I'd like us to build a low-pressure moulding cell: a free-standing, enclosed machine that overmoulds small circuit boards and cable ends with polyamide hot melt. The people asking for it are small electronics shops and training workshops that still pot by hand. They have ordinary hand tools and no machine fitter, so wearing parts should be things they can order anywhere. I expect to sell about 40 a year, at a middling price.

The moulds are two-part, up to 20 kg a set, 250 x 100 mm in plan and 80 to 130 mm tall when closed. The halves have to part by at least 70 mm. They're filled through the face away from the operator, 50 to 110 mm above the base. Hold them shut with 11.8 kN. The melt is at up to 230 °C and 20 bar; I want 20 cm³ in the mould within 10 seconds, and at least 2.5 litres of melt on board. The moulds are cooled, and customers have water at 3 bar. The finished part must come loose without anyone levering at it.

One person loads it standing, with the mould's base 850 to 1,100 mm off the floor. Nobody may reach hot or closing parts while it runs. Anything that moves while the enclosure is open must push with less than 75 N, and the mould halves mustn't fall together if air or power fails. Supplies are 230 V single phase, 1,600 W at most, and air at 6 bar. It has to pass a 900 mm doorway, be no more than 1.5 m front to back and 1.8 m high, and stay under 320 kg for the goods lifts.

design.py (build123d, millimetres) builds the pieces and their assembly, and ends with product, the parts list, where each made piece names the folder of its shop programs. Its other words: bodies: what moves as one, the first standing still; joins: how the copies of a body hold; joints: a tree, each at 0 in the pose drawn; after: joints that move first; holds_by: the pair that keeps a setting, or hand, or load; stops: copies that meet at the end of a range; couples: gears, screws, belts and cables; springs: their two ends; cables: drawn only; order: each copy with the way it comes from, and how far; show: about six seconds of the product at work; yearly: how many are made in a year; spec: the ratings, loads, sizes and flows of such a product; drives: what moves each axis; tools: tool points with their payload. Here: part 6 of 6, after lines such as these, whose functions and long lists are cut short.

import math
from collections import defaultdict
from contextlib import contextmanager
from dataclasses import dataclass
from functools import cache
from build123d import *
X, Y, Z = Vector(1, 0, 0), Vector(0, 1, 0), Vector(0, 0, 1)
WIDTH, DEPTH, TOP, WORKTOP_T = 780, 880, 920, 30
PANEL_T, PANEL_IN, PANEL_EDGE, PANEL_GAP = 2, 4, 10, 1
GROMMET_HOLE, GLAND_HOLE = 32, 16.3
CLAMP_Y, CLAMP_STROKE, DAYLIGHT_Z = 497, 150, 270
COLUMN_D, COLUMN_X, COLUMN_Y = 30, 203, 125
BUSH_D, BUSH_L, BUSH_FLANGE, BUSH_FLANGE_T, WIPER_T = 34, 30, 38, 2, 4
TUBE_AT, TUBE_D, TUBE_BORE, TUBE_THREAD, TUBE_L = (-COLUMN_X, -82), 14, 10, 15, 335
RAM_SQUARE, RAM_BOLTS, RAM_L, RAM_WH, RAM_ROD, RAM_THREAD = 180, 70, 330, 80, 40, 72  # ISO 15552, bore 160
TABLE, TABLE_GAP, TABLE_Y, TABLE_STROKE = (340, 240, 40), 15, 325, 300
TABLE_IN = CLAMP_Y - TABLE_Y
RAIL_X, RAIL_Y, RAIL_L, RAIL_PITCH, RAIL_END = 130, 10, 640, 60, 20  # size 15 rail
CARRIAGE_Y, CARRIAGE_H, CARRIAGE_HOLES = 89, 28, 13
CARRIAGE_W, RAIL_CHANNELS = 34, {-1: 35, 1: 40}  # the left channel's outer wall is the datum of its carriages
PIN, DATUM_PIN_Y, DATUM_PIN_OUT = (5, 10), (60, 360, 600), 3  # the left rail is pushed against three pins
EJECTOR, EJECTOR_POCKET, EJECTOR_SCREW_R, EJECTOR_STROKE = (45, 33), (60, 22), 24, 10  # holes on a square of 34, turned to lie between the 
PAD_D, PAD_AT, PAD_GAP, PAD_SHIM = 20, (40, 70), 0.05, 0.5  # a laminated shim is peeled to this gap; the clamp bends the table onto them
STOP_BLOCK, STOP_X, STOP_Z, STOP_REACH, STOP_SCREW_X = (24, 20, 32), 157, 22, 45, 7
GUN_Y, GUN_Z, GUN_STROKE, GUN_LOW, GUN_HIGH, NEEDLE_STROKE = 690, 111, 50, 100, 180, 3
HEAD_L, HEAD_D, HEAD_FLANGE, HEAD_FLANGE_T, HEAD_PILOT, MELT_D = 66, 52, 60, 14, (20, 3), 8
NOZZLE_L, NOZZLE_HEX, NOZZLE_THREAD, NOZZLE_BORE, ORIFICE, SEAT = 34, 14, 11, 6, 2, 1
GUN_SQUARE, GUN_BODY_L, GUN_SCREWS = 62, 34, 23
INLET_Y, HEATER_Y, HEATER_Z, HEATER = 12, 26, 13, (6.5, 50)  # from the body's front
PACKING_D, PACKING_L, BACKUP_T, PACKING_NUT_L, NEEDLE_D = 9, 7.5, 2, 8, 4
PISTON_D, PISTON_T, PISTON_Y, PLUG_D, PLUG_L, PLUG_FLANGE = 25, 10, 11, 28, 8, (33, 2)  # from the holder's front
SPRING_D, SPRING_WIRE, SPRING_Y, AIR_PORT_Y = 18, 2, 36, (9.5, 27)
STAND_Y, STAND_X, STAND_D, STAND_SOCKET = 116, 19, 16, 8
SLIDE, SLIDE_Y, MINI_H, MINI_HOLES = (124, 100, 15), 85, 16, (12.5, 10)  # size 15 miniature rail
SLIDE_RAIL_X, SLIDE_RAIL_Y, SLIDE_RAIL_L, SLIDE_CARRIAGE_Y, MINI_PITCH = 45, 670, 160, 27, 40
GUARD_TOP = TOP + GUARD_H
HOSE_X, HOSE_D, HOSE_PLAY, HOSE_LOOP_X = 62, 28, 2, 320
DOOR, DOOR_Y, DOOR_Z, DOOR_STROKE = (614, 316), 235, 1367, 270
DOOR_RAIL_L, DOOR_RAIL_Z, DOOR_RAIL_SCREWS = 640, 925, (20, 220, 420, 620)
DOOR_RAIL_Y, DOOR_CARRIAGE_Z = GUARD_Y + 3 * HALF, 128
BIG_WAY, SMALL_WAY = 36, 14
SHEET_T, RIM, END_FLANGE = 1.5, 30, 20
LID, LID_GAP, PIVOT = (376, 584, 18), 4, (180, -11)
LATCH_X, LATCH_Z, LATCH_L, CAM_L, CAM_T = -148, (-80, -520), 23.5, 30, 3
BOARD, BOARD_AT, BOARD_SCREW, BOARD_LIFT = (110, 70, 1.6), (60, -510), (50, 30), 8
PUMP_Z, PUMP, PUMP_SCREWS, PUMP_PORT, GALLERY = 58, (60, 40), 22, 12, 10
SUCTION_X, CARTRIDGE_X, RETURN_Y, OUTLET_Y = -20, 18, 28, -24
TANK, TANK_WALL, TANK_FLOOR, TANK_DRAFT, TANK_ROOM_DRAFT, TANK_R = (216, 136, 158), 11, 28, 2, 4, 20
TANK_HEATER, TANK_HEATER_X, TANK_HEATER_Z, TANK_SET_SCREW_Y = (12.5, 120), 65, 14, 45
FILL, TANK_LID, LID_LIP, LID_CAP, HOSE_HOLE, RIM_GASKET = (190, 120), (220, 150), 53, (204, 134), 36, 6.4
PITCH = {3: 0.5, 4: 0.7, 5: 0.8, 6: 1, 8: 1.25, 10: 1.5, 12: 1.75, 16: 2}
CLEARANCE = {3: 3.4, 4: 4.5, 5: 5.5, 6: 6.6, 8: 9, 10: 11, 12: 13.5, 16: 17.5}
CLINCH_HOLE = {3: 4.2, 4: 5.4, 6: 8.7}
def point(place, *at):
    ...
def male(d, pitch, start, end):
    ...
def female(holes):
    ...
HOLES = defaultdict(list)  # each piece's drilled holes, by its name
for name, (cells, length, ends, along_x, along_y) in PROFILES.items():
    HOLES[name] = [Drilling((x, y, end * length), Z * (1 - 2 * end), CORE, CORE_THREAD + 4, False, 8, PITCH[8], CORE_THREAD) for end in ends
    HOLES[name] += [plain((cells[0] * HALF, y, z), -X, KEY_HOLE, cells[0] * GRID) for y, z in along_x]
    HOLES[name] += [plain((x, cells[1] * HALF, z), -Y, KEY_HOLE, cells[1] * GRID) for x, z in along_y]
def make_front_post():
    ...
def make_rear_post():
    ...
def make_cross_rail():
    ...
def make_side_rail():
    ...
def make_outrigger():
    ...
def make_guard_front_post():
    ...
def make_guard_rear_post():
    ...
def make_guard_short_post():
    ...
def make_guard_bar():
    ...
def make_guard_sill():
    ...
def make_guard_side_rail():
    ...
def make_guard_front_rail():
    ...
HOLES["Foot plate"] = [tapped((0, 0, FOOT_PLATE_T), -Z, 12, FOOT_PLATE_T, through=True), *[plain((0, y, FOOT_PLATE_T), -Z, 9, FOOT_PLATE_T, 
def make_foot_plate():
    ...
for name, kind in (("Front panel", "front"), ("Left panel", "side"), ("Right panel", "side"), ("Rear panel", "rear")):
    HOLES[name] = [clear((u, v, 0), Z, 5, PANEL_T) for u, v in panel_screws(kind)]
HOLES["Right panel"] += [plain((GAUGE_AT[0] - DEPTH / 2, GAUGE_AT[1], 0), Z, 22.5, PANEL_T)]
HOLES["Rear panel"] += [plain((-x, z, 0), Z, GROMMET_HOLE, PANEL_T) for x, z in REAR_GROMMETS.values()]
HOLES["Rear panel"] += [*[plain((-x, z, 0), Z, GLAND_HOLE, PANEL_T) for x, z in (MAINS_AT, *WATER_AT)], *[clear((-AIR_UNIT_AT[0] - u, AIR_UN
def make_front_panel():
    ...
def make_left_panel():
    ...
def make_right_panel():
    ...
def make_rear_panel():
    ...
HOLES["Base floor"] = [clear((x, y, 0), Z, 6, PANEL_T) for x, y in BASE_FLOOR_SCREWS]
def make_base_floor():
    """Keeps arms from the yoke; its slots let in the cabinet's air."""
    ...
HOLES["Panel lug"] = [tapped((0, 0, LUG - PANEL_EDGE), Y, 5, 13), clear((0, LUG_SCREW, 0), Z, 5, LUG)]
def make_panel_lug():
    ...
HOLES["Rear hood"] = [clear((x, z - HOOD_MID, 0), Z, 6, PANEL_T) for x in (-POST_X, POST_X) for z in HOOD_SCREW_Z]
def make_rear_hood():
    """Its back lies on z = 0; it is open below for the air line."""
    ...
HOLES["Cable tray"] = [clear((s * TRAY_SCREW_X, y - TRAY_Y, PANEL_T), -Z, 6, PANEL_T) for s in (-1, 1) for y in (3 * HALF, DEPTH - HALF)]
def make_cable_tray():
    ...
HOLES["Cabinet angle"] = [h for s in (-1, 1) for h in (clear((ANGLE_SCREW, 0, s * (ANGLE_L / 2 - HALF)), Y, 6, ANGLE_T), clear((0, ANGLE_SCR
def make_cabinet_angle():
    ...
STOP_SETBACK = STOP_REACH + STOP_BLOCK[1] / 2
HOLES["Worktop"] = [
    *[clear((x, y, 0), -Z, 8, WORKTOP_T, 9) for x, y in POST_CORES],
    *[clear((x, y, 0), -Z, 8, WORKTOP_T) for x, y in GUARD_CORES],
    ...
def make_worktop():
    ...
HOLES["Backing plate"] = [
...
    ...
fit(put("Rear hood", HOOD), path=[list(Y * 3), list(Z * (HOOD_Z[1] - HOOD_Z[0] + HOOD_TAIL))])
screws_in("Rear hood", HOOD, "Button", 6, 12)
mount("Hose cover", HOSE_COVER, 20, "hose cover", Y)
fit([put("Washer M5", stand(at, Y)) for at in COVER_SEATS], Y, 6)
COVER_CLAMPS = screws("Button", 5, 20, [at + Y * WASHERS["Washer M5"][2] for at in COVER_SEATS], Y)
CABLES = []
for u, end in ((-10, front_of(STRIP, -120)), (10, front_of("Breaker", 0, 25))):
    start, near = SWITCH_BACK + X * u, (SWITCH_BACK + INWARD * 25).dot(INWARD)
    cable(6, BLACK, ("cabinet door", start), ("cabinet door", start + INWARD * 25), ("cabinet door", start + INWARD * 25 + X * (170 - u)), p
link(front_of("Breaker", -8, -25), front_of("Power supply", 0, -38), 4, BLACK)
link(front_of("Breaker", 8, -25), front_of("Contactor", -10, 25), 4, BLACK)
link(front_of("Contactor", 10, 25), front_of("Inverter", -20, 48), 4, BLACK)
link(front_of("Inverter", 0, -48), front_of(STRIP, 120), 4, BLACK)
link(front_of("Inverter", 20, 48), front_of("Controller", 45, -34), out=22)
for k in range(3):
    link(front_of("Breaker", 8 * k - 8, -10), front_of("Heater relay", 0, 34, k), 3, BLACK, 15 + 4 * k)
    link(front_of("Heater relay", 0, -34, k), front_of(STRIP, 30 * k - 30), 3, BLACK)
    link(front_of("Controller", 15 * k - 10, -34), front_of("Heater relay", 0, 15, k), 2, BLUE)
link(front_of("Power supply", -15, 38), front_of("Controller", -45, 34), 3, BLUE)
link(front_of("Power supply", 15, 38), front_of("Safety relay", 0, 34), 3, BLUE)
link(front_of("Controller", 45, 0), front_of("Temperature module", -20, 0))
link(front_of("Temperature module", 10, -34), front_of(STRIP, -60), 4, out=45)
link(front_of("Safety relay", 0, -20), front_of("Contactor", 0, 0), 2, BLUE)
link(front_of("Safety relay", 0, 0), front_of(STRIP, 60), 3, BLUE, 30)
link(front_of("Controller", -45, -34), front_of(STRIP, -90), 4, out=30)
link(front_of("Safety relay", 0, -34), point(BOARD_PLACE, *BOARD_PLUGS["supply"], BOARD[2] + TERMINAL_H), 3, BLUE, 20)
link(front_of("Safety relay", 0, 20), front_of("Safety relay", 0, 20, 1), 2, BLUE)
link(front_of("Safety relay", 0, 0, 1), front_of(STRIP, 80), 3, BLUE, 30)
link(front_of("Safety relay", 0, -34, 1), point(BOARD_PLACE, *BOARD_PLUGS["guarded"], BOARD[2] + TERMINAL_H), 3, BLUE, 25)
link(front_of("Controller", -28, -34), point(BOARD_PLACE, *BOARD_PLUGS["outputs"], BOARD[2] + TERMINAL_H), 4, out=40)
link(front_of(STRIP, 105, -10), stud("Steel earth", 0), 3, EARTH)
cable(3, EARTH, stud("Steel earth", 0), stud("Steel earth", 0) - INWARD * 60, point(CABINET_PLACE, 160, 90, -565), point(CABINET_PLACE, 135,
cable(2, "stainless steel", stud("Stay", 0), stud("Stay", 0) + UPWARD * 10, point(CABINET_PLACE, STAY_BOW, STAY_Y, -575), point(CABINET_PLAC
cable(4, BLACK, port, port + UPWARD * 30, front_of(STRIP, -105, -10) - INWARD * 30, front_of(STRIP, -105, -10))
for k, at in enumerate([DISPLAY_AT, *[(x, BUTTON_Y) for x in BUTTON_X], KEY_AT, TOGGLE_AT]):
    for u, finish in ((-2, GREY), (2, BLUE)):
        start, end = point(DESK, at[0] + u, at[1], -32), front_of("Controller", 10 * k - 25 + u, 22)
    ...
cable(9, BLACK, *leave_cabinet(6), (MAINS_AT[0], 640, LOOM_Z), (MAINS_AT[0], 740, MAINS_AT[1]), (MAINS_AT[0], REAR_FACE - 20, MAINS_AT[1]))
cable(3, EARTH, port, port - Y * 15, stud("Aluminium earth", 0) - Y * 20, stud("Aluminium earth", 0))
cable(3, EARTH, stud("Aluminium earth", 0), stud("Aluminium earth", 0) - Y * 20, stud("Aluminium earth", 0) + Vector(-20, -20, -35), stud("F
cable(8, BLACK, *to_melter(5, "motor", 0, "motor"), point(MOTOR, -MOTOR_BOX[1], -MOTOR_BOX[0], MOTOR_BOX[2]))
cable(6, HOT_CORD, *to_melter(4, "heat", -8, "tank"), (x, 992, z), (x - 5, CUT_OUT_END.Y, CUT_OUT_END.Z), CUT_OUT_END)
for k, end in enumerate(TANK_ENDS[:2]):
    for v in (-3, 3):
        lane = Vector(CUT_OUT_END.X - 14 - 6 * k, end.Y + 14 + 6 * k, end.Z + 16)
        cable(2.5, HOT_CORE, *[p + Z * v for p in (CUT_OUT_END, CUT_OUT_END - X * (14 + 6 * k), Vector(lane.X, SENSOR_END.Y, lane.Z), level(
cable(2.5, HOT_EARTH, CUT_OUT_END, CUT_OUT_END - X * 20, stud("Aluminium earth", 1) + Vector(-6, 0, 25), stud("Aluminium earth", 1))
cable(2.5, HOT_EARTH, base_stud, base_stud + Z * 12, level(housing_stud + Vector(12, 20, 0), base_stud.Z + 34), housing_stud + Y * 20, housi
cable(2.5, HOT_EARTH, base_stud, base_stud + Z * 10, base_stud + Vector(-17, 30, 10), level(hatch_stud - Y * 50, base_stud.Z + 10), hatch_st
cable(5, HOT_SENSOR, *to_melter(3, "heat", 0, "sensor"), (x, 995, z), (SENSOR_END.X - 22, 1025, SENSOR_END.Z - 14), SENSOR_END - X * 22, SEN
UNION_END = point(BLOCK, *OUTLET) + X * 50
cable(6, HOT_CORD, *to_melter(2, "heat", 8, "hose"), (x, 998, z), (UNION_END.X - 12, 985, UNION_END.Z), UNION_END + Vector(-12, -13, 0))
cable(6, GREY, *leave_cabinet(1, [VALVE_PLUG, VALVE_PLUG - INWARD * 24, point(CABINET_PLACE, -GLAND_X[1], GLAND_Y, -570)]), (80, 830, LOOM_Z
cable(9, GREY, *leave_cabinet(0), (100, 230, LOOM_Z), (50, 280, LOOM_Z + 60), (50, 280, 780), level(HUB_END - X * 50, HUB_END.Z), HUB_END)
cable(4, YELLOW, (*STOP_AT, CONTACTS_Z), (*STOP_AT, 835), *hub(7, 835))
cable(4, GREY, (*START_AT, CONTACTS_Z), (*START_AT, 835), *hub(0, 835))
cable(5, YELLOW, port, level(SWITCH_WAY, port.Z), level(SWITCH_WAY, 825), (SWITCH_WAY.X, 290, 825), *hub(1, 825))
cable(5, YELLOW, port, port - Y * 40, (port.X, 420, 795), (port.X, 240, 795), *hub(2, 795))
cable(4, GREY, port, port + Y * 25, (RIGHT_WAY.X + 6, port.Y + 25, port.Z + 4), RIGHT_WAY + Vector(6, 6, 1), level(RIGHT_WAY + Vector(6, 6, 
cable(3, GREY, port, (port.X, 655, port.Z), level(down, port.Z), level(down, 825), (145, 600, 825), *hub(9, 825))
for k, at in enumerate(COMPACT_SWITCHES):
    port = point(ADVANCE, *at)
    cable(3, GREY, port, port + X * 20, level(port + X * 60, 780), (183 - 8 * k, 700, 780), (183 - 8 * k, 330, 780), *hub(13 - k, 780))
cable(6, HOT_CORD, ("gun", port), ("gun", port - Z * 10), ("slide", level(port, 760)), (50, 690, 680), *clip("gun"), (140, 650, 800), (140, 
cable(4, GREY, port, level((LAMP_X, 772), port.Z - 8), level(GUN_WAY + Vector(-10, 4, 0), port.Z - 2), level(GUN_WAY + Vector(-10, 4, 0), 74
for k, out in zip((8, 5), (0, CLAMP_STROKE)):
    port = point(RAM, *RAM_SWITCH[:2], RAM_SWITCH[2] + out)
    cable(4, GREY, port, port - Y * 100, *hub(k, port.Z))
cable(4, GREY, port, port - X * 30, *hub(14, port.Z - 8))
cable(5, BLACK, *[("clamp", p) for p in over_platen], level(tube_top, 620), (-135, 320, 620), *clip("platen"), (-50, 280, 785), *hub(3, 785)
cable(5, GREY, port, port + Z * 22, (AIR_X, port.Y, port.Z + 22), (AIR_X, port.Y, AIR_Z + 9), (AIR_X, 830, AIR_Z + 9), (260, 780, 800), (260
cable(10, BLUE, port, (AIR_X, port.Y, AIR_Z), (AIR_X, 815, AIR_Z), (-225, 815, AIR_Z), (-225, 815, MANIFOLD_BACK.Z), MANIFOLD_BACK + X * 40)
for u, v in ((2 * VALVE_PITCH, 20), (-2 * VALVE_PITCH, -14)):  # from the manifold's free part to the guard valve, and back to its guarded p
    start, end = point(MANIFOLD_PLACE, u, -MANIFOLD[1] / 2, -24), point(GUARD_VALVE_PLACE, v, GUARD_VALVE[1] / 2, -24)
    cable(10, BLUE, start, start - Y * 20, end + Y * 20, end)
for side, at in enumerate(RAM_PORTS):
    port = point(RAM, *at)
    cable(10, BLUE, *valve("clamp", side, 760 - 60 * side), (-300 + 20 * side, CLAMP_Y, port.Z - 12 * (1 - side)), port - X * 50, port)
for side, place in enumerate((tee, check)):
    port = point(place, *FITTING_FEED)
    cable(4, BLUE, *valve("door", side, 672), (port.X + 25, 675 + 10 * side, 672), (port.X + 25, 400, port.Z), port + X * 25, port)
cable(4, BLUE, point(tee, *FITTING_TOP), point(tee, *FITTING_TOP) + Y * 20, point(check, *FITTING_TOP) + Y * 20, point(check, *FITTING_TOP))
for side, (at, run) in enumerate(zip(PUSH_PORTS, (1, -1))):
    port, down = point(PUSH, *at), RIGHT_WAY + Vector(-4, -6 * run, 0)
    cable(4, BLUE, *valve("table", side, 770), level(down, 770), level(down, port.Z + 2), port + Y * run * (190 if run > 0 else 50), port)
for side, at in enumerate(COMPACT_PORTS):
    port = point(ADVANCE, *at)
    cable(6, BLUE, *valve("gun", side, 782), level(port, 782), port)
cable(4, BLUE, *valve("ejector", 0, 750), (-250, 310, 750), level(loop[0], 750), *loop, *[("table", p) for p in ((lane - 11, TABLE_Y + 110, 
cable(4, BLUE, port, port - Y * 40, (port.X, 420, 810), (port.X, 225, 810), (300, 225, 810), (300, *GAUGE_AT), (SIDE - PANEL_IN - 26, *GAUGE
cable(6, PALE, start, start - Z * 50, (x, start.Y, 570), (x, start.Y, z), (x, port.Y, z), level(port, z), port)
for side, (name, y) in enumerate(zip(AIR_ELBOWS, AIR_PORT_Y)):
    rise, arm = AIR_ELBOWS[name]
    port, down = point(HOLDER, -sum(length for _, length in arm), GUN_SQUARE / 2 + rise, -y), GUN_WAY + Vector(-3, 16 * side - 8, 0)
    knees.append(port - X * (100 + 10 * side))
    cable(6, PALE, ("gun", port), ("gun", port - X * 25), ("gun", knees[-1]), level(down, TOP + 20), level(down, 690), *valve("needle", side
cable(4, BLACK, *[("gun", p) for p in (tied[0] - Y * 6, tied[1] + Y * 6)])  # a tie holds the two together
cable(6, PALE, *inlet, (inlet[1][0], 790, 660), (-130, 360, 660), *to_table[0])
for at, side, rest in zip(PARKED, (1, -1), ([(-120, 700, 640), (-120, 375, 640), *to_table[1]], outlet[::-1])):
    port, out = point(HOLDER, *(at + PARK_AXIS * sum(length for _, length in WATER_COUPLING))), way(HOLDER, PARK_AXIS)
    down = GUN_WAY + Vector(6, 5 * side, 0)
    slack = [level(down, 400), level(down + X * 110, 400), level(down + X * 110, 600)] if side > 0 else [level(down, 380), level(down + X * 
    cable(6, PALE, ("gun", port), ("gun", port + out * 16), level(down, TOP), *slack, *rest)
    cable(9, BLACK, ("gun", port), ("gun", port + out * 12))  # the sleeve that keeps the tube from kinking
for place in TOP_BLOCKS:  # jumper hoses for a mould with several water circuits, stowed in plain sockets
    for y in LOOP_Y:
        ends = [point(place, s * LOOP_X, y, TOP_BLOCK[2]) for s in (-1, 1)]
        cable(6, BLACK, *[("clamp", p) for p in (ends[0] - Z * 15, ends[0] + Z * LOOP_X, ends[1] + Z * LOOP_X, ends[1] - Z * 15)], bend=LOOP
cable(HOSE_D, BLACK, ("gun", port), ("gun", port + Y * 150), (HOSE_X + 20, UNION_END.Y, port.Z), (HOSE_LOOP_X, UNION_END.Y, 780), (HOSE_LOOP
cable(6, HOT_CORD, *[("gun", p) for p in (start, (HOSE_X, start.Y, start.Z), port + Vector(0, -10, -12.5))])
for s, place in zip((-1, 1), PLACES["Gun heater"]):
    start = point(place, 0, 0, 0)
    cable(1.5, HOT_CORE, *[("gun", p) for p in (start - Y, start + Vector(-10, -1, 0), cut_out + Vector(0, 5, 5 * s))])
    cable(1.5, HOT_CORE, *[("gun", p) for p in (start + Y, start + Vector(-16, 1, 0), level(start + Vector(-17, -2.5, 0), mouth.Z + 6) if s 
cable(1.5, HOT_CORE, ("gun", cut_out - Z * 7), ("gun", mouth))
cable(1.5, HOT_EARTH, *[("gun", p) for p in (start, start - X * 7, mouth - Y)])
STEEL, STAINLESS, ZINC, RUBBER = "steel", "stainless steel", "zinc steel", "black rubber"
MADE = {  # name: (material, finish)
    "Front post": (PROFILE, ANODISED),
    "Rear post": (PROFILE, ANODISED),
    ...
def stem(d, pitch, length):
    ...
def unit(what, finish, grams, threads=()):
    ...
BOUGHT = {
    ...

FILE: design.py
    "Hinge pin": unit("shoulder screw DIN 923 M4 x 2.5", STAINLESS, 2, stem(4, 0.7, 5)),
    "Gear pump": unit("hot-melt gear pump 2.4 cm3, PTFE shaft seal, built-in relief valve 30 bar", STEEL, 950),
    "Pump shaft": unit("hot-melt gear pump 2.4 cm3, PTFE shaft seal, built-in relief valve 30 bar", STEEL, 70),
    "Gearmotor": unit("geared motor 230 V 200 W, ratio 20, 70 rpm", "grey paint", 7000),
    "Motor shaft": unit("geared motor 230 V 200 W, ratio 20, 70 rpm", STEEL, 160),
    "Coupling": unit("all-metal Oldham coupling 40 x 56 with bronze disc, keyed bores 12 and 15, 30 N m, 1 mm offset, for 250 C", STAINLESS, 450),
    "Hose union": unit("hot-melt hose union M12 x 1.5 to 9/16-18, with its FFKM seal and the socket of the heated hose", STEEL, 110, stem(12, 1.5, 10)),
    "Bypass valve": unit("air-loaded bypass cartridge M18 x 1.5 with its FFKM seals, 2 to 20 bar", STEEL, 130, stem(18, 1.5, 12)),
    "Filter": unit("screen filter cartridge M18 x 1.5, mesh 0.2, with its FFKM seals at head and nose", STAINLESS, 70, stem(18, 1.5, 12)),
    "Drain cock": unit("hot-melt drain cock M12 x 1.5 with spout, metal seated, for 260 C", STEEL, 140, stem(12, 1.5, 10)),
    "Rim gasket": {**unit("silicone sponge strip 6.4 x 6.4, for 260 C", "red rubber", 12), "material": "silicone"},
    "Lid felt": {**unit("glass-fibre felt 20 mm, for 550 C", "yellow felt", 60), "material": "felt"},  # of glass fibre
    "Tank heater": unit("cartridge heater 12.5 x 120, 230 V 450 W", STAINLESS, 70),
    "Tank sensor": unit("Pt100 screw-in sensor M6, tank", STAINLESS, 9, stem(6, 1, 10)),
    "Cut-out": unit("thermal cut-out 260 C, 230 V 10 A, M6", "white ceramic", 8, stem(6, 1, 8)),
    "Tank jacket": {**unit("glass-fibre felt jacket 14 mm, for 550 C", "yellow felt", 200), "material": "felt"},  # of glass fibre
    "Lid knob": unit("bakelite knob 36, M6", "black plastic", 20),
    **{name: unit(device[0] + ", rail clip", device[7], device[6]) for name, device in DEVICES.items()},
    **{name: {"bought": size, "finish": ZINC} for name, size in STANDARD.items()},
}
BOUGHT["Cap screw M5x90"]["finish"] = STAINLESS  # the gun's screws are A2-70, which passes little heat
for name, piece in BOUGHT.items():
    if "threads" in piece:
        piece["threads"] += female(HOLES[name])
SCREWED = {  # threads of made pieces
    "Nozzle": [male(12, 1, (0, 0, -2), (0, 0, -NOZZLE_THREAD))], "Gun head": female(HOLES["Gun head"]),
    "Needle": [male(3, 0.5, (0, 0, -1), (0, 0, -NEEDLE_THREAD))], "Piston": female(HOLES["Piston"]),
    "Packing nut": [male(10, 1, (0, 0, 0), (0, 0, PACKING_NUT_L))], "Gun body": female(HOLES["Gun body"]),
    "Height screw": [male(10, 1.5, (0, 0, SPINDLE_NECK), (0, 0, SPINDLE_END))], "Gun holder": female(HOLES["Gun holder"]),
    "Cable tube": [male(TUBE_D, 1, (0, 0, 0), (0, 0, TUBE_THREAD))], "Platen": female(HOLES["Platen"]), "Stop block": female(HOLES["Stop block"]),
    "Door lug": female(HOLES["Door lug"]), "Rod block": female(HOLES["Rod block"]), "Rod bush": female(HOLES["Rod bush"]),
}


def copies(name, piece):
    return [place * piece for place in PLACES[name]]


if __name__ == "__main__":
    assembly = Compound(children=[
        *copies("Front post", make_front_post()),  # Front post
        *copies("Rear post", make_rear_post()),  # Rear post
        *copies("Cross rail", make_cross_rail()),  # Cross rail
        *copies("Side rail", make_side_rail()),  # Side rail
        *copies("Outrigger", make_outrigger()),  # Outrigger
        *copies("Guard front post", make_guard_front_post()),  # Guard front post
        *copies("Guard rear post", make_guard_rear_post()),  # Guard rear post
        *copies("Guard short post", make_guard_short_post()),  # Guard short post
        *copies("Guard bar", make_guard_bar()),  # Guard bar
        *copies("Guard sill", make_guard_sill()),  # Guard sill
        *copies("Guard side rail", make_guard_side_rail()),  # Guard side rail
        *copies("Guard front rail", make_guard_front_rail()),  # Guard front rail
        *copies("Cabinet angle", make_cabinet_angle()),  # Cabinet angle
        *copies("Door stile", make_door_stile()),  # Door stile
        *copies("Foot plate", make_foot_plate()),  # Foot plate
        *copies("Front panel", make_front_panel()),  # Front panel
        *copies("Left panel", make_left_panel()),  # Left panel
        *copies("Right panel", make_right_panel()),  # Right panel
        *copies("Rear panel", make_rear_panel()),  # Rear panel
        *copies("Rear hood", make_rear_hood()),  # Rear hood
        *copies("Panel lug", make_panel_lug()),  # Panel lug
        *copies("Worktop", make_worktop()),  # Worktop
        *copies("Backing plate", make_backing_plate()),  # Backing plate
        *copies("Front gauge", make_front_gauge()),  # Front gauge
        *copies("Mould stop", make_mould_stop()),  # Mould stop
        *copies("Cylinder foot", make_cylinder_foot()),  # Cylinder foot
        *copies("Rod block", make_rod_block()),  # Rod block
        *copies("Gun arm", make_gun_arm()),  # Gun arm
        *copies("Gun bracket", make_gun_bracket()),  # Gun bracket
        *copies("Bridge", make_bridge()),  # Bridge
        *copies("Gun body", make_gun_body()),  # Gun body
        *copies("Gun holder", make_gun_holder()),  # Gun holder
        *copies("Door lug", make_door_lug()),  # Door lug
        *copies("Hinge block", make_hinge_block()),  # Hinge block
        *copies("Filter block", make_filter_block()),  # Filter block
        *copies("Motor bracket", make_motor_bracket()),  # Motor bracket
        *copies("Yoke", make_yoke()),  # Yoke
        *copies("Column", make_column()),  # Column
        *copies("Sleeve", make_sleeve()),  # Sleeve
        *copies("Column bush", make_column_bush()),  # Column bush
        *copies("Column spacer", make_column_spacer()),  # Column spacer
        *copies("Platen", make_platen()),  # Platen
        *copies("Top block", make_top_block()),  # Top block
        *copies("Table", make_table()),  # Table
        *copies("Tube guide", make_tube_guide()),  # Tube guide
        *copies("Cable tube", make_cable_tube()),  # Cable tube
        *copies("Pad", make_pad()),  # Pad
        *copies("Handle bar", make_handle_bar()),  # Handle bar
        *copies("Handle post", make_handle_post()),  # Handle post
        *copies("Stop block", make_stop_block()),  # Stop block
        *copies("Gun slide", make_gun_slide()),  # Gun slide
        *copies("Handle plate", make_handle_plate()),  # Handle plate
        *copies("Stand rod", make_stand_rod()),  # Stand rod
        *copies("Height screw", make_height_screw()),  # Height screw
        *copies("Gun head", make_gun_head()),  # Gun head
        *copies("Nozzle", make_nozzle()),  # Nozzle
        *copies("Needle", make_needle()),  # Needle
        *copies("Backup ring", make_backup_ring()),  # Backup ring
        *copies("Packing nut", make_packing_nut()),  # Packing nut
        *copies("Cylinder plug", make_cylinder_plug()),  # Cylinder plug
        *copies("Piston", make_piston()),  # Piston
        *copies("Heat shield", make_heat_shield()),  # Heat shield
        *copies("Needle spring", make_needle_spring()),  # Needle spring
        *copies("Parking bracket", make_parking_bracket()),  # Parking bracket
        *copies("Door flag", make_door_flag()),  # Door flag
        *copies("Right brace", make_right_brace()),  # Right brace
        *copies("Left brace", make_left_brace()),  # Left brace
        *copies("Tank lid", make_tank_lid()),  # Tank lid
        *copies("Front pane", make_front_pane()),  # Front pane
        *copies("Side pane", make_side_pane()),  # Side pane
        *copies("Rear pane", make_rear_pane()),  # Rear pane
        *copies("Roof pane", make_roof_pane()),  # Roof pane
        *copies("Door pane", make_door_pane()),  # Door pane
        *copies("Side blank", make_side_blank()),  # Side blank
        *copies("Side cover", make_side_cover()),  # Side cover
        *copies("Cabinet shell", make_cabinet_shell()),  # Cabinet shell
        *copies("Cabinet top", make_cabinet_top()),  # Cabinet top
        *copies("Cabinet floor", make_cabinet_floor()),  # Cabinet floor
        *copies("Console plate", make_console_plate()),  # Console plate
        *copies("Cabinet door", make_cabinet_door()),  # Cabinet door
        *copies("Backplate", make_backplate()),  # Backplate
        *copies("Valve board", make_valve_board()),  # Valve board
        *copies("Melter base", make_melter_base()),  # Melter base
        *copies("Tank stilt", make_tank_stilt()),  # Tank stilt
        *copies("Tank", make_tank()),  # Tank
        *copies("Melter housing", make_melter_housing()),  # Melter housing
        *copies("Melter front", make_melter_front()),  # Melter front
        *copies("Melter back", make_melter_back()),  # Melter back
        *copies("Melter hatch", make_melter_hatch()),  # Melter hatch
        *copies("Cable tray", make_cable_tray()),  # Cable tray
        *copies("Base floor", make_base_floor()),  # Base floor

        *copies("Shield spacer", make_shield_spacer()),  # Shield spacer
        *copies("Terminal cover", make_terminal_cover()),  # Terminal cover
        *copies("Window frame", make_window_frame()),  # Window frame
        *copies("Hose cover", make_hose_cover()),  # Hose cover
        *copies("Motor shield", make_motor_shield()),  # Motor shield
        *copies("Lid cap", make_lid_cap()),  # Lid cap
        *copies("Rod bush", make_rod_bush()),  # Rod bush
        *copies("Slot nut M3", make_slot_nut(3)),  # Slot nut M3
        *copies("Slot nut M4", make_slot_nut(4)),  # Slot nut M4
        *copies("Slot nut M6", make_slot_nut(6)),  # Slot nut M6
        *copies("Panel block", make_panel_block()),  # Panel block
        *copies("Levelling foot", make_levelling_foot()),  # Levelling foot
        *copies("Foot nut", make_nut(12, 18, 6)),  # Foot nut
        *copies("Gusset", make_gusset()),  # Gusset
        *copies("Post cap", make_post_cap()),  # Post cap
        *copies("Hood spacer", make_hood_spacer()),  # Hood spacer
        *copies("Side gasket", make_gasket(side_light)),  # Side gasket
        *copies("Rear gasket", make_gasket(rear_light)),  # Rear gasket
        *copies("Large way grommet", make_grommet(BIG_WAY, WORKTOP_T)),  # Large way grommet
        *copies("Small way grommet", make_grommet(SMALL_WAY, WORKTOP_T)),  # Small way grommet
        *copies("Cable clip", make_cable_clip()),  # Cable clip
        *copies("Panel grommet", make_grommet(GROMMET_HOLE, PANEL_T)),  # Panel grommet
        *copies("Hose grommet", make_grommet(HOSE_HOLE, SHEET_T)),  # Hose grommet
        *copies("Wiper", make_washer(COLUMN_D - 0.4, BUSH_FLANGE + 0.3, WIPER_T)),  # Wiper
        *copies("Clamp cylinder", make_clamp_cylinder()),  # Clamp cylinder
        *copies("Clamp rod", make_piston_rod(*RAM_PISTON, RAM_ROD, RAM_L + RAM_WH, (36, RAM_THREAD))),  # Clamp rod
        *copies("Rod nut", make_nut(36, 55, 18)),  # Rod nut
        *copies("Table rail", make_rail("Table rail", RAIL_H, RAIL_L)),  # Table rail
        *copies("Table carriage", make_carriage("Table carriage", RAIL_H, CARRIAGE_W, 61, CARRIAGE_H)),  # Table carriage
        *copies("Slide rail", make_rail("Slide rail", MINI_RAIL_H, SLIDE_RAIL_L)),  # Slide rail
        *copies("Slide carriage", make_carriage("Slide carriage", MINI_RAIL_H, 32, 43, MINI_H)),  # Slide carriage
        *copies("Door rail", make_rail("Door rail", MINI_RAIL_H, DOOR_RAIL_L)),  # Door rail
        *copies("Door carriage", make_carriage("Door carriage", MINI_RAIL_H, 32, 43, MINI_H)),  # Door carriage
        *copies("Table cylinder", make_table_cylinder()),  # Table cylinder
        *copies("Cylinder nut", make_washer(22, 28, 6)),  # Cylinder nut
        *copies("Table rod", make_piston_rod(*PUSH_PISTON, 8, PUSH_TIP)),  # Table rod
        *copies("Table rod nut", make_nut(8, 13, 4)),  # Table rod nut
        *copies("Door cylinder", make_door_cylinder()),  # Door cylinder
        *copies("Door rod", make_piston_rod(*LIFT_PISTON, 6, LIFT_END)),  # Door rod
        *copies("Door tee", make_port_fitting(10)),  # Door tee
        *copies("Door check valve", make_port_fitting(13)),  # Door check valve
        *copies("Gun cylinder", make_gun_cylinder()),  # Gun cylinder
        *copies("Gun rod", make_piston_rod(*COMPACT_PISTON, 12, COMPACT_END, holes=HOLES["Gun rod"])),  # Gun rod
        *copies("Ejector cylinder", make_ejector_cylinder()),  # Ejector cylinder
        *copies("Ejector rod", make_piston_rod(*EJECTOR_PISTON, 12, TABLE[2] - EJECTOR_POCKET[1])),  # Ejector rod
        *copies("Dowel", make_dowel(8, 28)),  # Dowel
        *copies("Pin", make_dowel(*PIN)),  # Pin
        *copies("Pad shim", make_washer(CLEARANCE[6], PAD_D, PAD_SHIM)),  # Pad shim
        *copies("Water plug M14", make_water_plug(14)),  # Water plug M14
        *copies("Water plug M18", make_water_plug(18)),  # Water plug M18
        *copies("Water elbow", make_elbow((7, 5), WATER_ELBOW[0], 10, WATER_ELBOW[1], 4)),  # Water elbow
        *copies("T-nut", make_t_nut()),  # T-nut
        *copies("Buffer", make_knob(18, 12, 6, stud=10)),  # Buffer
        *copies("Shock absorber", make_stepped((12, 47), (16, 11), (14, 1), (16, 6), start=-STOP_BLOCK[1] / 2)),  # Shock absorber
        *copies("Table switch", make_stepped((12, 25 + STOP_SETBACK - 2), start=-25)),  # Table switch
        *copies("Stop nut", make_nut(12, 17, 4)),  # Stop nut
        *copies("Piston seal", make_o_ring(21, 2)),  # Piston seal
        *copies("Plug seal", make_o_ring(24, 2)),  # Plug seal
        *copies("Needle seal", make_o_ring(4, 1.5)),  # Needle seal
        *copies("Melt seal", make_o_ring(3.5, 3)),  # Melt seal
        *copies("Gallery seal", make_o_ring(12, 2)),  # Gallery seal
        *copies("Tank seal", make_o_ring(16, 2)),  # Tank seal
        *copies("Spring washer", make_washer(*WASHERS["Spring washer"])),  # Spring washer
        *copies("Spring washer M6", make_washer(*WASHERS["Spring washer M6"])),  # Spring washer M6
        *copies("Cord elbow", make_elbow((12, 6), CORD_ELBOW[0], 14.5, CORD_ELBOW[1], 6.5)),  # Cord elbow
        *copies("Gun heater", make_stepped(HEATER, start=-HEATER[1])),  # Gun heater
        *copies("Gun sensor", make_stepped((6, 8), (10, 5), (7, 7), start=-8)),  # Gun sensor
        *copies("Platen sensor", make_stepped((6, 8), (10, 5), (7, 7), start=-8)),  # Platen sensor
        *copies("Hose elbow", make_elbow((12, 9), HOSE_X - GUN_SQUARE / 2, 17, HOSE_ELBOW, 5)),  # Hose elbow
        *copies("Opening throttle", make_elbow((5, 5), AIR_ELBOWS["Opening throttle"][0], 9, AIR_ELBOWS["Opening throttle"][1], 2.5)),  # Opening throttle
        *copies("Closing throttle", make_elbow((5, 5), AIR_ELBOWS["Closing throttle"][0], 9, AIR_ELBOWS["Closing throttle"][1], 2.5)),  # Closing throttle
        *copies("Water coupling", make_stepped((6, 7), *WATER_COUPLING, start=-7)),  # Water coupling
        *copies("Thin nut", make_nut(6, 10, 3)),  # Thin nut
        *copies("Locking screw", make_stepped((6, 14), (18, 8))),  # Locking screw
        *copies("Valve manifold", make_valve_manifold()),  # Valve manifold
        *copies("Speed control", make_speed_control()),  # Speed control
        *copies("Guard valve", make_guard_valve()),  # Guard valve
        *copies("Sensor hub", make_sensor_hub()),  # Sensor hub
        *copies("Air unit", make_air_unit()),  # Air unit
        *copies("Gauge", make_stepped((22, 26), (30, 5), start=-26)),  # Gauge
        *copies("Gauge nut", make_washer(22, 28, 5)),  # Gauge nut
        *copies("Lamp", make_lamp()),  # Lamp
        *copies("Lamp plug", make_stepped((LAMP_D + 2, LAMP_PLUG_L - 10), (20, 10))),  # Lamp plug
        *copies("Start button", make_button_base()),  # Start button
        *copies("Contact block", make_contact_block()),  # Contact block
        *copies("Stop legend", make_washer(22.5, 60, 1)),  # Stop legend
        *copies("Stop button", make_button_base()),  # Stop button
        *copies("Stop collar", make_stepped((24, 8))),  # Stop collar
        *copies("Stop mushroom", make_mushroom()),  # Stop mushroom
        *copies("Door switch", make_door_switch()),  # Door switch
        *copies("Switch head", make_box(24, 26, 16, 2)),  # Switch head
        *copies("Door magnet", make_stepped((4, 6), (12, 4), start=-6)),  # Door magnet
        *copies("Magnet nut", make_nut(4, 7, 3.2)),  # Magnet nut
        *copies("Clinch nut M4", make_stepped((CLINCH_HOLE[4], 0.9), (7.9, 2), start=-0.9, bore=4)),  # Clinch nut M4
        *copies("Clinch nut M6", make_stepped((CLINCH_HOLE[6], 0.9), (11, 4), start=-0.9, bore=6)),  # Clinch nut M6
        *copies("Plate standoff", make_washer(6, CLINCH_HOLE[6], 16)),  # Plate standoff
        *copies("Board standoff", make_washer(3, CLINCH_HOLE[3], BOARD_LIFT)),  # Board standoff
        *copies("Door bumper", make_stepped((10, LID_GAP + 1))),  # Door bumper
        *copies("Gland", make_gland()),  # Gland
        *copies("Gland nut", make_nut(16, 21, 4)),  # Gland nut
        *copies("Mains inlet", make_stepped((16, 20), (34, 30), start=-20)),  # Mains inlet
        *copies("Water bulkhead", make_stepped((16, 20), (21, 5), (14, 16), start=-20)),  # Water bulkhead
        *copies("Fan", make_fan()),  # Fan
        *copies("Steel earth stud", make_stud()),  # Steel earth stud
        *copies("Aluminium earth stud", make_stud()),  # Aluminium earth stud
        *copies("Frame earth stud", make_stud(14, 9)),  # Frame earth stud
        *copies("Stay stud", make_stud()),  # Stay stud
        *copies("Washer M3", make_washer(*WASHERS["Washer M3"])),  # Washer M3
        *copies("Washer M4", make_washer(*WASHERS["Washer M4"])),  # Washer M4
        *copies("Washer M5", make_washer(*WASHERS["Washer M5"])),  # Washer M5
        *copies("Washer M6", make_washer(*WASHERS["Washer M6"])),  # Washer M6
        *copies("Washer M8", make_washer(*WASHERS["Washer M8"])),  # Washer M8
        *copies("Top-hat rail", make_top_hat_rail()),  # Top-hat rail
        *copies("Display", make_display()),  # Display
        *copies("Screen", make_box(SCREEN[0] - 0.2, SCREEN[1] - 0.2, SCREEN[2])),  # Screen
        *copies("Green button", make_panel_switch((23, 23, 2), 5)),  # Green button
        *copies("Green lens", make_box(18, 18, 2)),  # Green lens
        *copies("Red button", make_panel_switch((23, 23, 2), 5)),  # Red button
        *copies("Red lens", make_box(18, 18, 2)),  # Red lens
        *copies("Blue button", make_panel_switch((23, 23, 2), 5)),  # Blue button
        *copies("Blue lens", make_box(18, 18, 2)),  # Blue lens
        *copies("Key switch", make_panel_switch((24, 24, 11), 6)),  # Key switch
        *copies("Keys", make_keys()),  # Keys
        *copies("Toggle", make_toggle()),  # Toggle
        *copies("Ring nut", make_washer(16, 21, 4)),  # Ring nut
        *copies("Bow handle", make_bow_handle()),  # Bow handle
        *copies("Isolator knob", make_isolator_knob()),  # Isolator knob
        *copies("Isolator", make_isolator()),  # Isolator
        *copies("Latch housing", make_latch_housing()),  # Latch housing
        *copies("Latch insert", make_latch_insert()),  # Latch insert
        *copies("Latch cam", make_latch_cam()),  # Latch cam
        *copies("Latch nut", make_washer(20, 24, 5)),  # Latch nut
        *copies("Hinge pin", make_stepped((4, 5), (5.5, 2.5), (8.5, 2.4), start=-5)),  # Hinge pin
        *copies("Gear pump", make_gear_pump()),  # Gear pump
        *copies("Pump shaft", make_drive_shaft(*PUMP_SHAFT, 26, 21.8)),  # Pump shaft
        *copies("Gearmotor", make_gearmotor()),  # Gearmotor
        *copies("Motor shaft", make_drive_shaft(*MOTOR_SHAFT, 40, 29.8)),  # Motor shaft
        *copies("Coupling", make_coupling()),  # Coupling
        *copies("Hose union", make_stepped((12, 10), (20, 8), (14, 18), (26, 24), start=-10, bore=6)),  # Hose union
        *copies("Bypass valve", make_bypass_valve()),  # Bypass valve
        *copies("Filter", make_filter()),  # Filter
        *copies("Drain cock", make_drain_cock()),  # Drain cock
        *copies("Rim gasket", make_rim_gasket()),  # Rim gasket
        *copies("Lid felt", make_lid_felt()),  # Lid felt

        *copies("Tank heater", make_stepped(TANK_HEATER, start=-TANK_HEATER[1])),  # Tank heater
        *copies("Tank sensor", make_stepped((6, 10), (10, 5), (7, 9), start=-10)),  # Tank sensor
        *copies("Cut-out", make_stepped((6, 8), (14, 14), start=-8)),  # Cut-out
        *copies("Tank jacket", make_jacket()),  # Tank jacket
        *copies("Lid knob", make_knob(36, 26, 8, HOLES["Lid knob"])),  # Lid knob
        *copies("Controller", make_device("Controller")),  # Controller
        *copies("Temperature module", make_device("Temperature module")),  # Temperature module
        *copies("Safety relay", make_device("Safety relay")),  # Safety relay
        *copies("Power supply", make_device("Power supply")),  # Power supply
        *copies("Breaker", make_device("Breaker")),  # Breaker
        *copies("Contactor", make_device("Contactor")),  # Contactor
        *copies("Heater relay", make_device("Heater relay")),  # Heater relay
        *copies("Inverter", make_device("Inverter")),  # Inverter
        *copies("Terminal strip", make_device("Terminal strip")),  # Terminal strip
        *copies("Button screw M3x6", make_button_screw(3, 6)),  # Button screw M3x6
        *copies("Button screw M4x6", make_button_screw(4, 6)),  # Button screw M4x6
        *copies("Button screw M4x8", make_button_screw(4, 8)),  # Button screw M4x8
        *copies("Button screw M4x10", make_button_screw(4, 10)),  # Button screw M4x10
        *copies("Button screw M4x12", make_button_screw(4, 12)),  # Button screw M4x12
        *copies("Button screw M4x14", make_button_screw(4, 14)),  # Button screw M4x14
        *copies("Button screw M5x8", make_button_screw(5, 8)),  # Button screw M5x8
        *copies("Button screw M5x12", make_button_screw(5, 12)),  # Button screw M5x12
        *copies("Button screw M5x20", make_button_screw(5, 20)),  # Button screw M5x20
        *copies("Button screw M6x12", make_button_screw(6, 12)),  # Button screw M6x12
        *copies("Button screw M6x14", make_button_screw(6, 14)),  # Button screw M6x14
        *copies("Button screw M6x16", make_button_screw(6, 16)),  # Button screw M6x16
        *copies("Button screw M6x30", make_button_screw(6, 30)),  # Button screw M6x30
        *copies("Button screw M8x20", make_button_screw(8, 20)),  # Button screw M8x20
        *copies("Button screw M8x25", make_button_screw(8, 25)),  # Button screw M8x25
        *copies("Cap screw M3x8", make_cap_screw(3, 8)),  # Cap screw M3x8
        *copies("Cap screw M3x12", make_cap_screw(3, 12)),  # Cap screw M3x12
        *copies("Cap screw M3x16", make_cap_screw(3, 16)),  # Cap screw M3x16
        *copies("Cap screw M3x30", make_cap_screw(3, 30)),  # Cap screw M3x30
        *copies("Cap screw M4x14", make_cap_screw(4, 14)),  # Cap screw M4x14
        *copies("Cap screw M4x16", make_cap_screw(4, 16)),  # Cap screw M4x16
        *copies("Cap screw M4x20", make_cap_screw(4, 20)),  # Cap screw M4x20
        *copies("Cap screw M4x25", make_cap_screw(4, 25)),  # Cap screw M4x25
        *copies("Cap screw M4x30", make_cap_screw(4, 30)),  # Cap screw M4x30
        *copies("Cap screw M4x40", make_cap_screw(4, 40)),  # Cap screw M4x40
        *copies("Cap screw M5x16", make_cap_screw(5, 16)),  # Cap screw M5x16
        *copies("Cap screw M5x18", make_cap_screw(5, 18)),  # Cap screw M5x18
        *copies("Cap screw M5x20", make_cap_screw(5, 20)),  # Cap screw M5x20
        *copies("Cap screw M5x28", make_cap_screw(5, 28)),  # Cap screw M5x28
        *copies("Cap screw M5x90", make_cap_screw(5, 90)),  # Cap screw M5x90
        *copies("Cap screw M6x16", make_cap_screw(6, 16)),  # Cap screw M6x16
        *copies("Cap screw M6x20", make_cap_screw(6, 20)),  # Cap screw M6x20
        *copies("Cap screw M6x40", make_cap_screw(6, 40)),  # Cap screw M6x40
        *copies("Cap screw M6x50", make_cap_screw(6, 50)),  # Cap screw M6x50
        *copies("Cap screw M6x60", make_cap_screw(6, 60)),  # Cap screw M6x60
        *copies("Cap screw M6x110", make_cap_screw(6, 110)),  # Cap screw M6x110
        *copies("Cap screw M8x20", make_cap_screw(8, 20)),  # Cap screw M8x20
        *copies("Cap screw M8x25", make_cap_screw(8, 25)),  # Cap screw M8x25
        *copies("Cap screw M8x30", make_cap_screw(8, 30)),  # Cap screw M8x30
        *copies("Cap screw M8x35", make_cap_screw(8, 35)),  # Cap screw M8x35
        *copies("Cap screw M8x45", make_cap_screw(8, 45)),  # Cap screw M8x45
        *copies("Cap screw M10x40", make_cap_screw(10, 40)),  # Cap screw M10x40
        *copies("Cap screw M12x50", make_cap_screw(12, 50)),  # Cap screw M12x50
        *copies("Cap screw M12x70", make_cap_screw(12, 70)),  # Cap screw M12x70
        *copies("Cap screw M16x30", make_cap_screw(16, 30)),  # Cap screw M16x30
        *copies("Countersunk screw M8x25", make_countersunk_screw(8, 25)),  # Countersunk screw M8x25
        *copies("Set screw M4x8", make_set_screw(4, 8)),  # Set screw M4x8
        *copies("Set screw M6x10", make_set_screw(6, 10)),  # Set screw M6x10
    ])

# Supply rails and what hangs on them:
#   230 V 7 A from the mains inlet, through the door isolator and the C10 breaker with its 30 mA trip (9 mm cord, with earth)
#     tank heaters 2 x 450 W behind their cut-out: heater relay 1, 6 mm cable
#     heated hose 160 W with its own sensor and cut-out: relay 2; gun heaters 2 x 125 W behind their cut-out: relay 3; both by the hose's 6 mm cable
#     pump motor 200 W, 1.3 A: contactor, then the 0.37 kW inverter, 8 mm cable. The controller bars the pump until tank and hose are hot, and keeps the tank heaters off while it turns.
#     earth: a stud each on rear panel, frame, cabinet, cabinet door and the melter's base, housing and hatch, and a screw in the gun's terminal cover
#   24 V 5 A from the power supply: controller, temperature module, display, two safety relays, fan, lamp and sensors, 1.7 A in all
#     tank sensor: temperature module, 5 mm cable
#     by the junction box under the worktop and its 9 mm trunk: gun and platen sensors; both ends of table, clamp and gun; door up; the door's safety switch;
#     pressure switch and dump valve; guard valve and its monitor; start and stop buttons; lamp. The needle opens only with clamp shut and gun forward.
#   24 V 0.2 A through the first safety relay, fused on the valve board: the valves of door and table, 1.5 W each, 6 mm trunk
#   24 V 0.4 A through both safety relays: the guard valve, and, behind a fuse of their own, the valves of clamp, gun, ejector and needle, by the same trunk
#   The board switches each coil's plus, so a fault to earth starts nothing.
#   The stop button drops the first relay, and with it the contactor, the dump valve and all coils; check valves then hold the clamp and the door.
#   An open door drops the second: clamp, gun, ejector and needle lose their 24 V and, by the guard valve's two channels, their air. It doesn't pull in again
#   if the guard valve's monitor reports a stuck channel. Only door and table run with the door open, each with under 75 N.
#   Air at 6 bar from the service unit to the manifold, 10 mm tube; from its branch regulator to the melter's bypass valve, 6 mm tube
product = {
    "name": "Low-pressure moulding cell",
    "yearly": 40,
    "pieces": {**{name: {"folder": name.lower().replace(" ", "_"), "material": material, "finish": finish, **({"threads": SCREWED[name]} if name in SCREWED else {})} for name, (material, finish) in MADE.items()}, **BOUGHT},
    "bodies": dict(BODIES),
    "joins": JOINS,
    "joints": [
        {"name": "table", "type": "slide", "on": "frame", "moves": "table", "at": [0, TABLE_Y, TOP + TABLE_GAP], "axis": [0, 1, 0], "range": [TABLE_IN - TABLE_STROKE, TABLE_IN]},
        {"name": "ejector", "type": "slide", "on": "table", "moves": "ejector", "at": list(EJECT.position), "axis": [0, 0, 1], "range": [0, EJECTOR_STROKE]},
        {"name": "door", "type": "slide", "on": "frame", "moves": "door", "at": [0, DOOR_RAIL_Y, DOOR_Z], "axis": [0, 0, -1], "range": [0, DOOR_STROKE], "after": {"table": TABLE_IN}},
        {"name": "clamp", "type": "slide", "on": "frame", "moves": "clamp", "at": [0, CLAMP_Y, TOP], "axis": [0, 0, -1], "range": [0, CLAMP_STROKE]},
        {"name": "gun advance", "type": "slide", "on": "frame", "moves": "slide", "at": list(SLIDE_PLACE.position), "axis": [0, -1, 0], "range": [0, GUN_STROKE]},
        {"name": "height screw", "type": "hinge", "on": "slide", "moves": "spindle", "at": list(STAND_FOOT), "axis": [0, 0, 1]},
        {"name": "gun height", "type": "slide", "on": "slide", "moves": "gun", "at": [0, GUN_Y + STAND_Y, TOP + GUN_Z], "axis": [0, 0, 1], "range": [GUN_LOW - GUN_Z, GUN_HIGH - GUN_Z], "holds_by": ["Locking screw-1", "Stand rod-2"]},
        {"name": "hose cover", "type": "slide", "on": "frame", "moves": "hose cover", "at": list(HOSE_COVER.position), "axis": [0, 0, 1], "range": [GUN_LOW - GUN_Z, GUN_HIGH - GUN_Z], "holds_by": ["Hose cover-1", "Window frame-1"]},
        {"name": "needle", "type": "slide", "on": "gun", "moves": "needle", "at": list(GUN.position), "axis": [0, 1, 0], "range": [0, NEEDLE_STROKE]},
        {"name": "pump", "type": "hinge", "on": "frame", "moves": "pump", "at": list(MOTOR.position), "axis": [1, 0, 0]},
        *[{"name": f"{body}", "type": "hinge", "on": "cabinet door", "moves": body, "at": list(point(FACE, LATCH_X, z, 0)), "axis": list(INWARD), "range": [0, 90], "holds_by": [f"Latch insert-{k}", f"Latch housing-{k}"]}
          for k, body, z in zip((1, 2), ("upper latch", "lower latch"), LATCH_Z)],
        {"name": "cabinet door", "type": "hinge", "on": "frame", "moves": "cabinet door", "at": list(point(CABINET_PLACE, *PIVOT, -CABINET_H / 2)), "axis": list(UPWARD), "range": [0, 90],
         "after": {"upper latch": 90, "lower latch": 90}, "holds_by": ["Latch cam-1", "Cabinet shell-1"]},
    ],
    "couples": [{"follows": "height screw", "drive": "gun height", "ratio": -360 / PITCH[10], "between": ["Height screw-1", "Gun holder-1"]}],
    "stops": [
        {"joint": "table", "at": TABLE_IN - TABLE_STROKE, "between": ["Table-1", "Shock absorber-1"]}, {"joint": "table", "at": TABLE_IN, "between": ["Table-1", "Shock absorber-2"]},  # the absorbers are drawn pushed in
        {"joint": "gun height", "at": GUN_LOW - GUN_Z, "between": ["Gun holder-1", "Height screw-1"]}, {"joint": "gun height", "at": GUN_HIGH - GUN_Z, "between": ["Gun holder-1", "Bridge-1"]},
        *[{"joint": "hose cover", "at": z - GUN_Z, "between": ["Hose cover-1", COVER_CLAMPS[0]]} for z in (GUN_LOW, GUN_HIGH)],
        {"joint": "needle", "at": 0, "between": ["Needle-1", "Nozzle-1"]}, {"joint": "needle", "at": NEEDLE_STROKE, "between": ["Piston-1", "Gun holder-1"]},
        {"joint": "cabinet door", "at": 90, "between": ["Cabinet door-1", "Hinge block-1"]},  # the stay wire comes taut just before, and takes the load
    ],
    "springs": [{"copy": "Needle spring-1", "from": ["gun", list(point(HOLDER, 0, 0, -SPRING_Y))], "to": ["needle", list(point(HOLDER, 0, 0, -PISTON_Y - PISTON_T))]}],
    "drives": [  # regulator plates give the table 2.0 bar and the door 2.5: each pushes with under 75 N, weight included; the rest have 6 bar. Throttles set the speeds.
        {"joint": "table", "by": ["Table cylinder-1", "Table rod-1"], "rated": 52, "peak": 63, "speed": 250},
        {"joint": "ejector", "by": ["Ejector cylinder-1", "Ejector rod-1"], "rated": 370, "peak": 450, "speed": 50},
        {"joint": "door", "by": ["Door cylinder-1", "Door rod-1"], "rated": 43, "peak": 50, "speed": 300, "brake": True},  # its pilot check valve holds it up
        {"joint": "clamp", "by": ["Clamp cylinder-1", "Clamp rod-1"], "rated": 11800, "peak": 12000, "speed": 80, "brake": True},  # pilot check valves hold it
        {"joint": "gun advance", "by": ["Gun cylinder-1", "Gun rod-1"], "rated": 400, "peak": 480, "speed": 80},
        {"joint": "needle", "by": ["Gun holder-1", "Piston-1"], "rated": 170, "peak": 215, "speed": 30},
        {"joint": "pump", "by": ["Gearmotor-1", "Motor shaft-1"], "rated": 24, "peak": 30, "speed": 420},
    ],

    "tools": [{"on": "Table-1", "at": [0, TABLE_Y, TOP + TABLE_GAP + TABLE[2]], "payload_kg": 10}, {"on": "Platen-1", "at": [0, CLAMP_Y, PLATEN_Z], "payload_kg": 10},
              {"on": "Nozzle-1", "at": list(point(GUN, 0, 0, HEAD_L + NOZZLE_L)), "payload_kg": 0}],
    "cables": CABLES,
    "order": STEPS[0],
    "show": [
        {"move": {"table": TABLE_IN}, "seconds": 0.7}, {"move": {"door": DOOR_STROKE}, "seconds": 0.9}, {"move": {"clamp": 105}, "seconds": 1.3}, {"move": {"gun advance": GUN_STROKE}, "seconds": 0.6},
        {"move": {"needle": NEEDLE_STROKE}, "seconds": 0.2}, {"move": {"pump": 360}, "seconds": 0.9, "steady": True}, {"move": {"needle": 0, "gun advance": 0}, "seconds": 0.6},
        {"move": {"clamp": 0}, "seconds": 1.3}, {"move": {"ejector": EJECTOR_STROKE}, "seconds": 0.2}, {"move": {"door": 0, "ejector": 0}, "seconds": 0.9}, {"move": {"table": TABLE_IN - TABLE_STROKE}, "seconds": 1.2},
    ],
    "spec": {
        "size": [WIDTH, None, GUARD_TOP + 4], "grams": 279000,
        "volts": 230, "watts": 1600, "hot": {"Gun heater-1": 230, "Gun heater-2": 230, "Tank heater-1": 230, "Tank heater-2": 230, **{f"Heater relay-{k}": 60 for k in (1, 2, 3)}},
        "flows": [{"of": "hot melt", "bar": 20, "in": list(point(GUN, HOSE_X, 0, -HEAD_FLANGE_T - INLET_Y - 42)), "out": list(point(GUN, 0, 0, HEAD_L + NOZZLE_L - 1)), "open": {"needle": NEEDLE_STROKE}, "shut": {"needle": 0}, "bore": 1},
                  {"of": "hot melt", "bar": 0, "in": list(point(TANK_PLACE, SUCTION_X, 0, TANK_FLOOR - 2)), "out": list(point(PUMP_PLACE, 0, PUMP_PORT, 5)), "bore": 8},
                  {"of": "hot melt", "bar": 20, "in": list(point(PUMP_PLACE, 0, -PUMP_PORT, 5)), "out": list(UNION_END - X * 2), "bore": 4},
                  {"of": "water", "bar": 3, **{end: list(point(place, 12, 0, WATER_ELBOW[0])) for end, place in zip(("in", "out"), PLACES["Water elbow"])}, "bore": 3}],
        "loads": [{"joint": "clamp", "newtons": 11800}, {"joint": "gun advance", "newtons": 480}, {"joint": "pump", "newton_metres": 24}, {"in": "Gun head-1", "bar": 20}],
    },
}
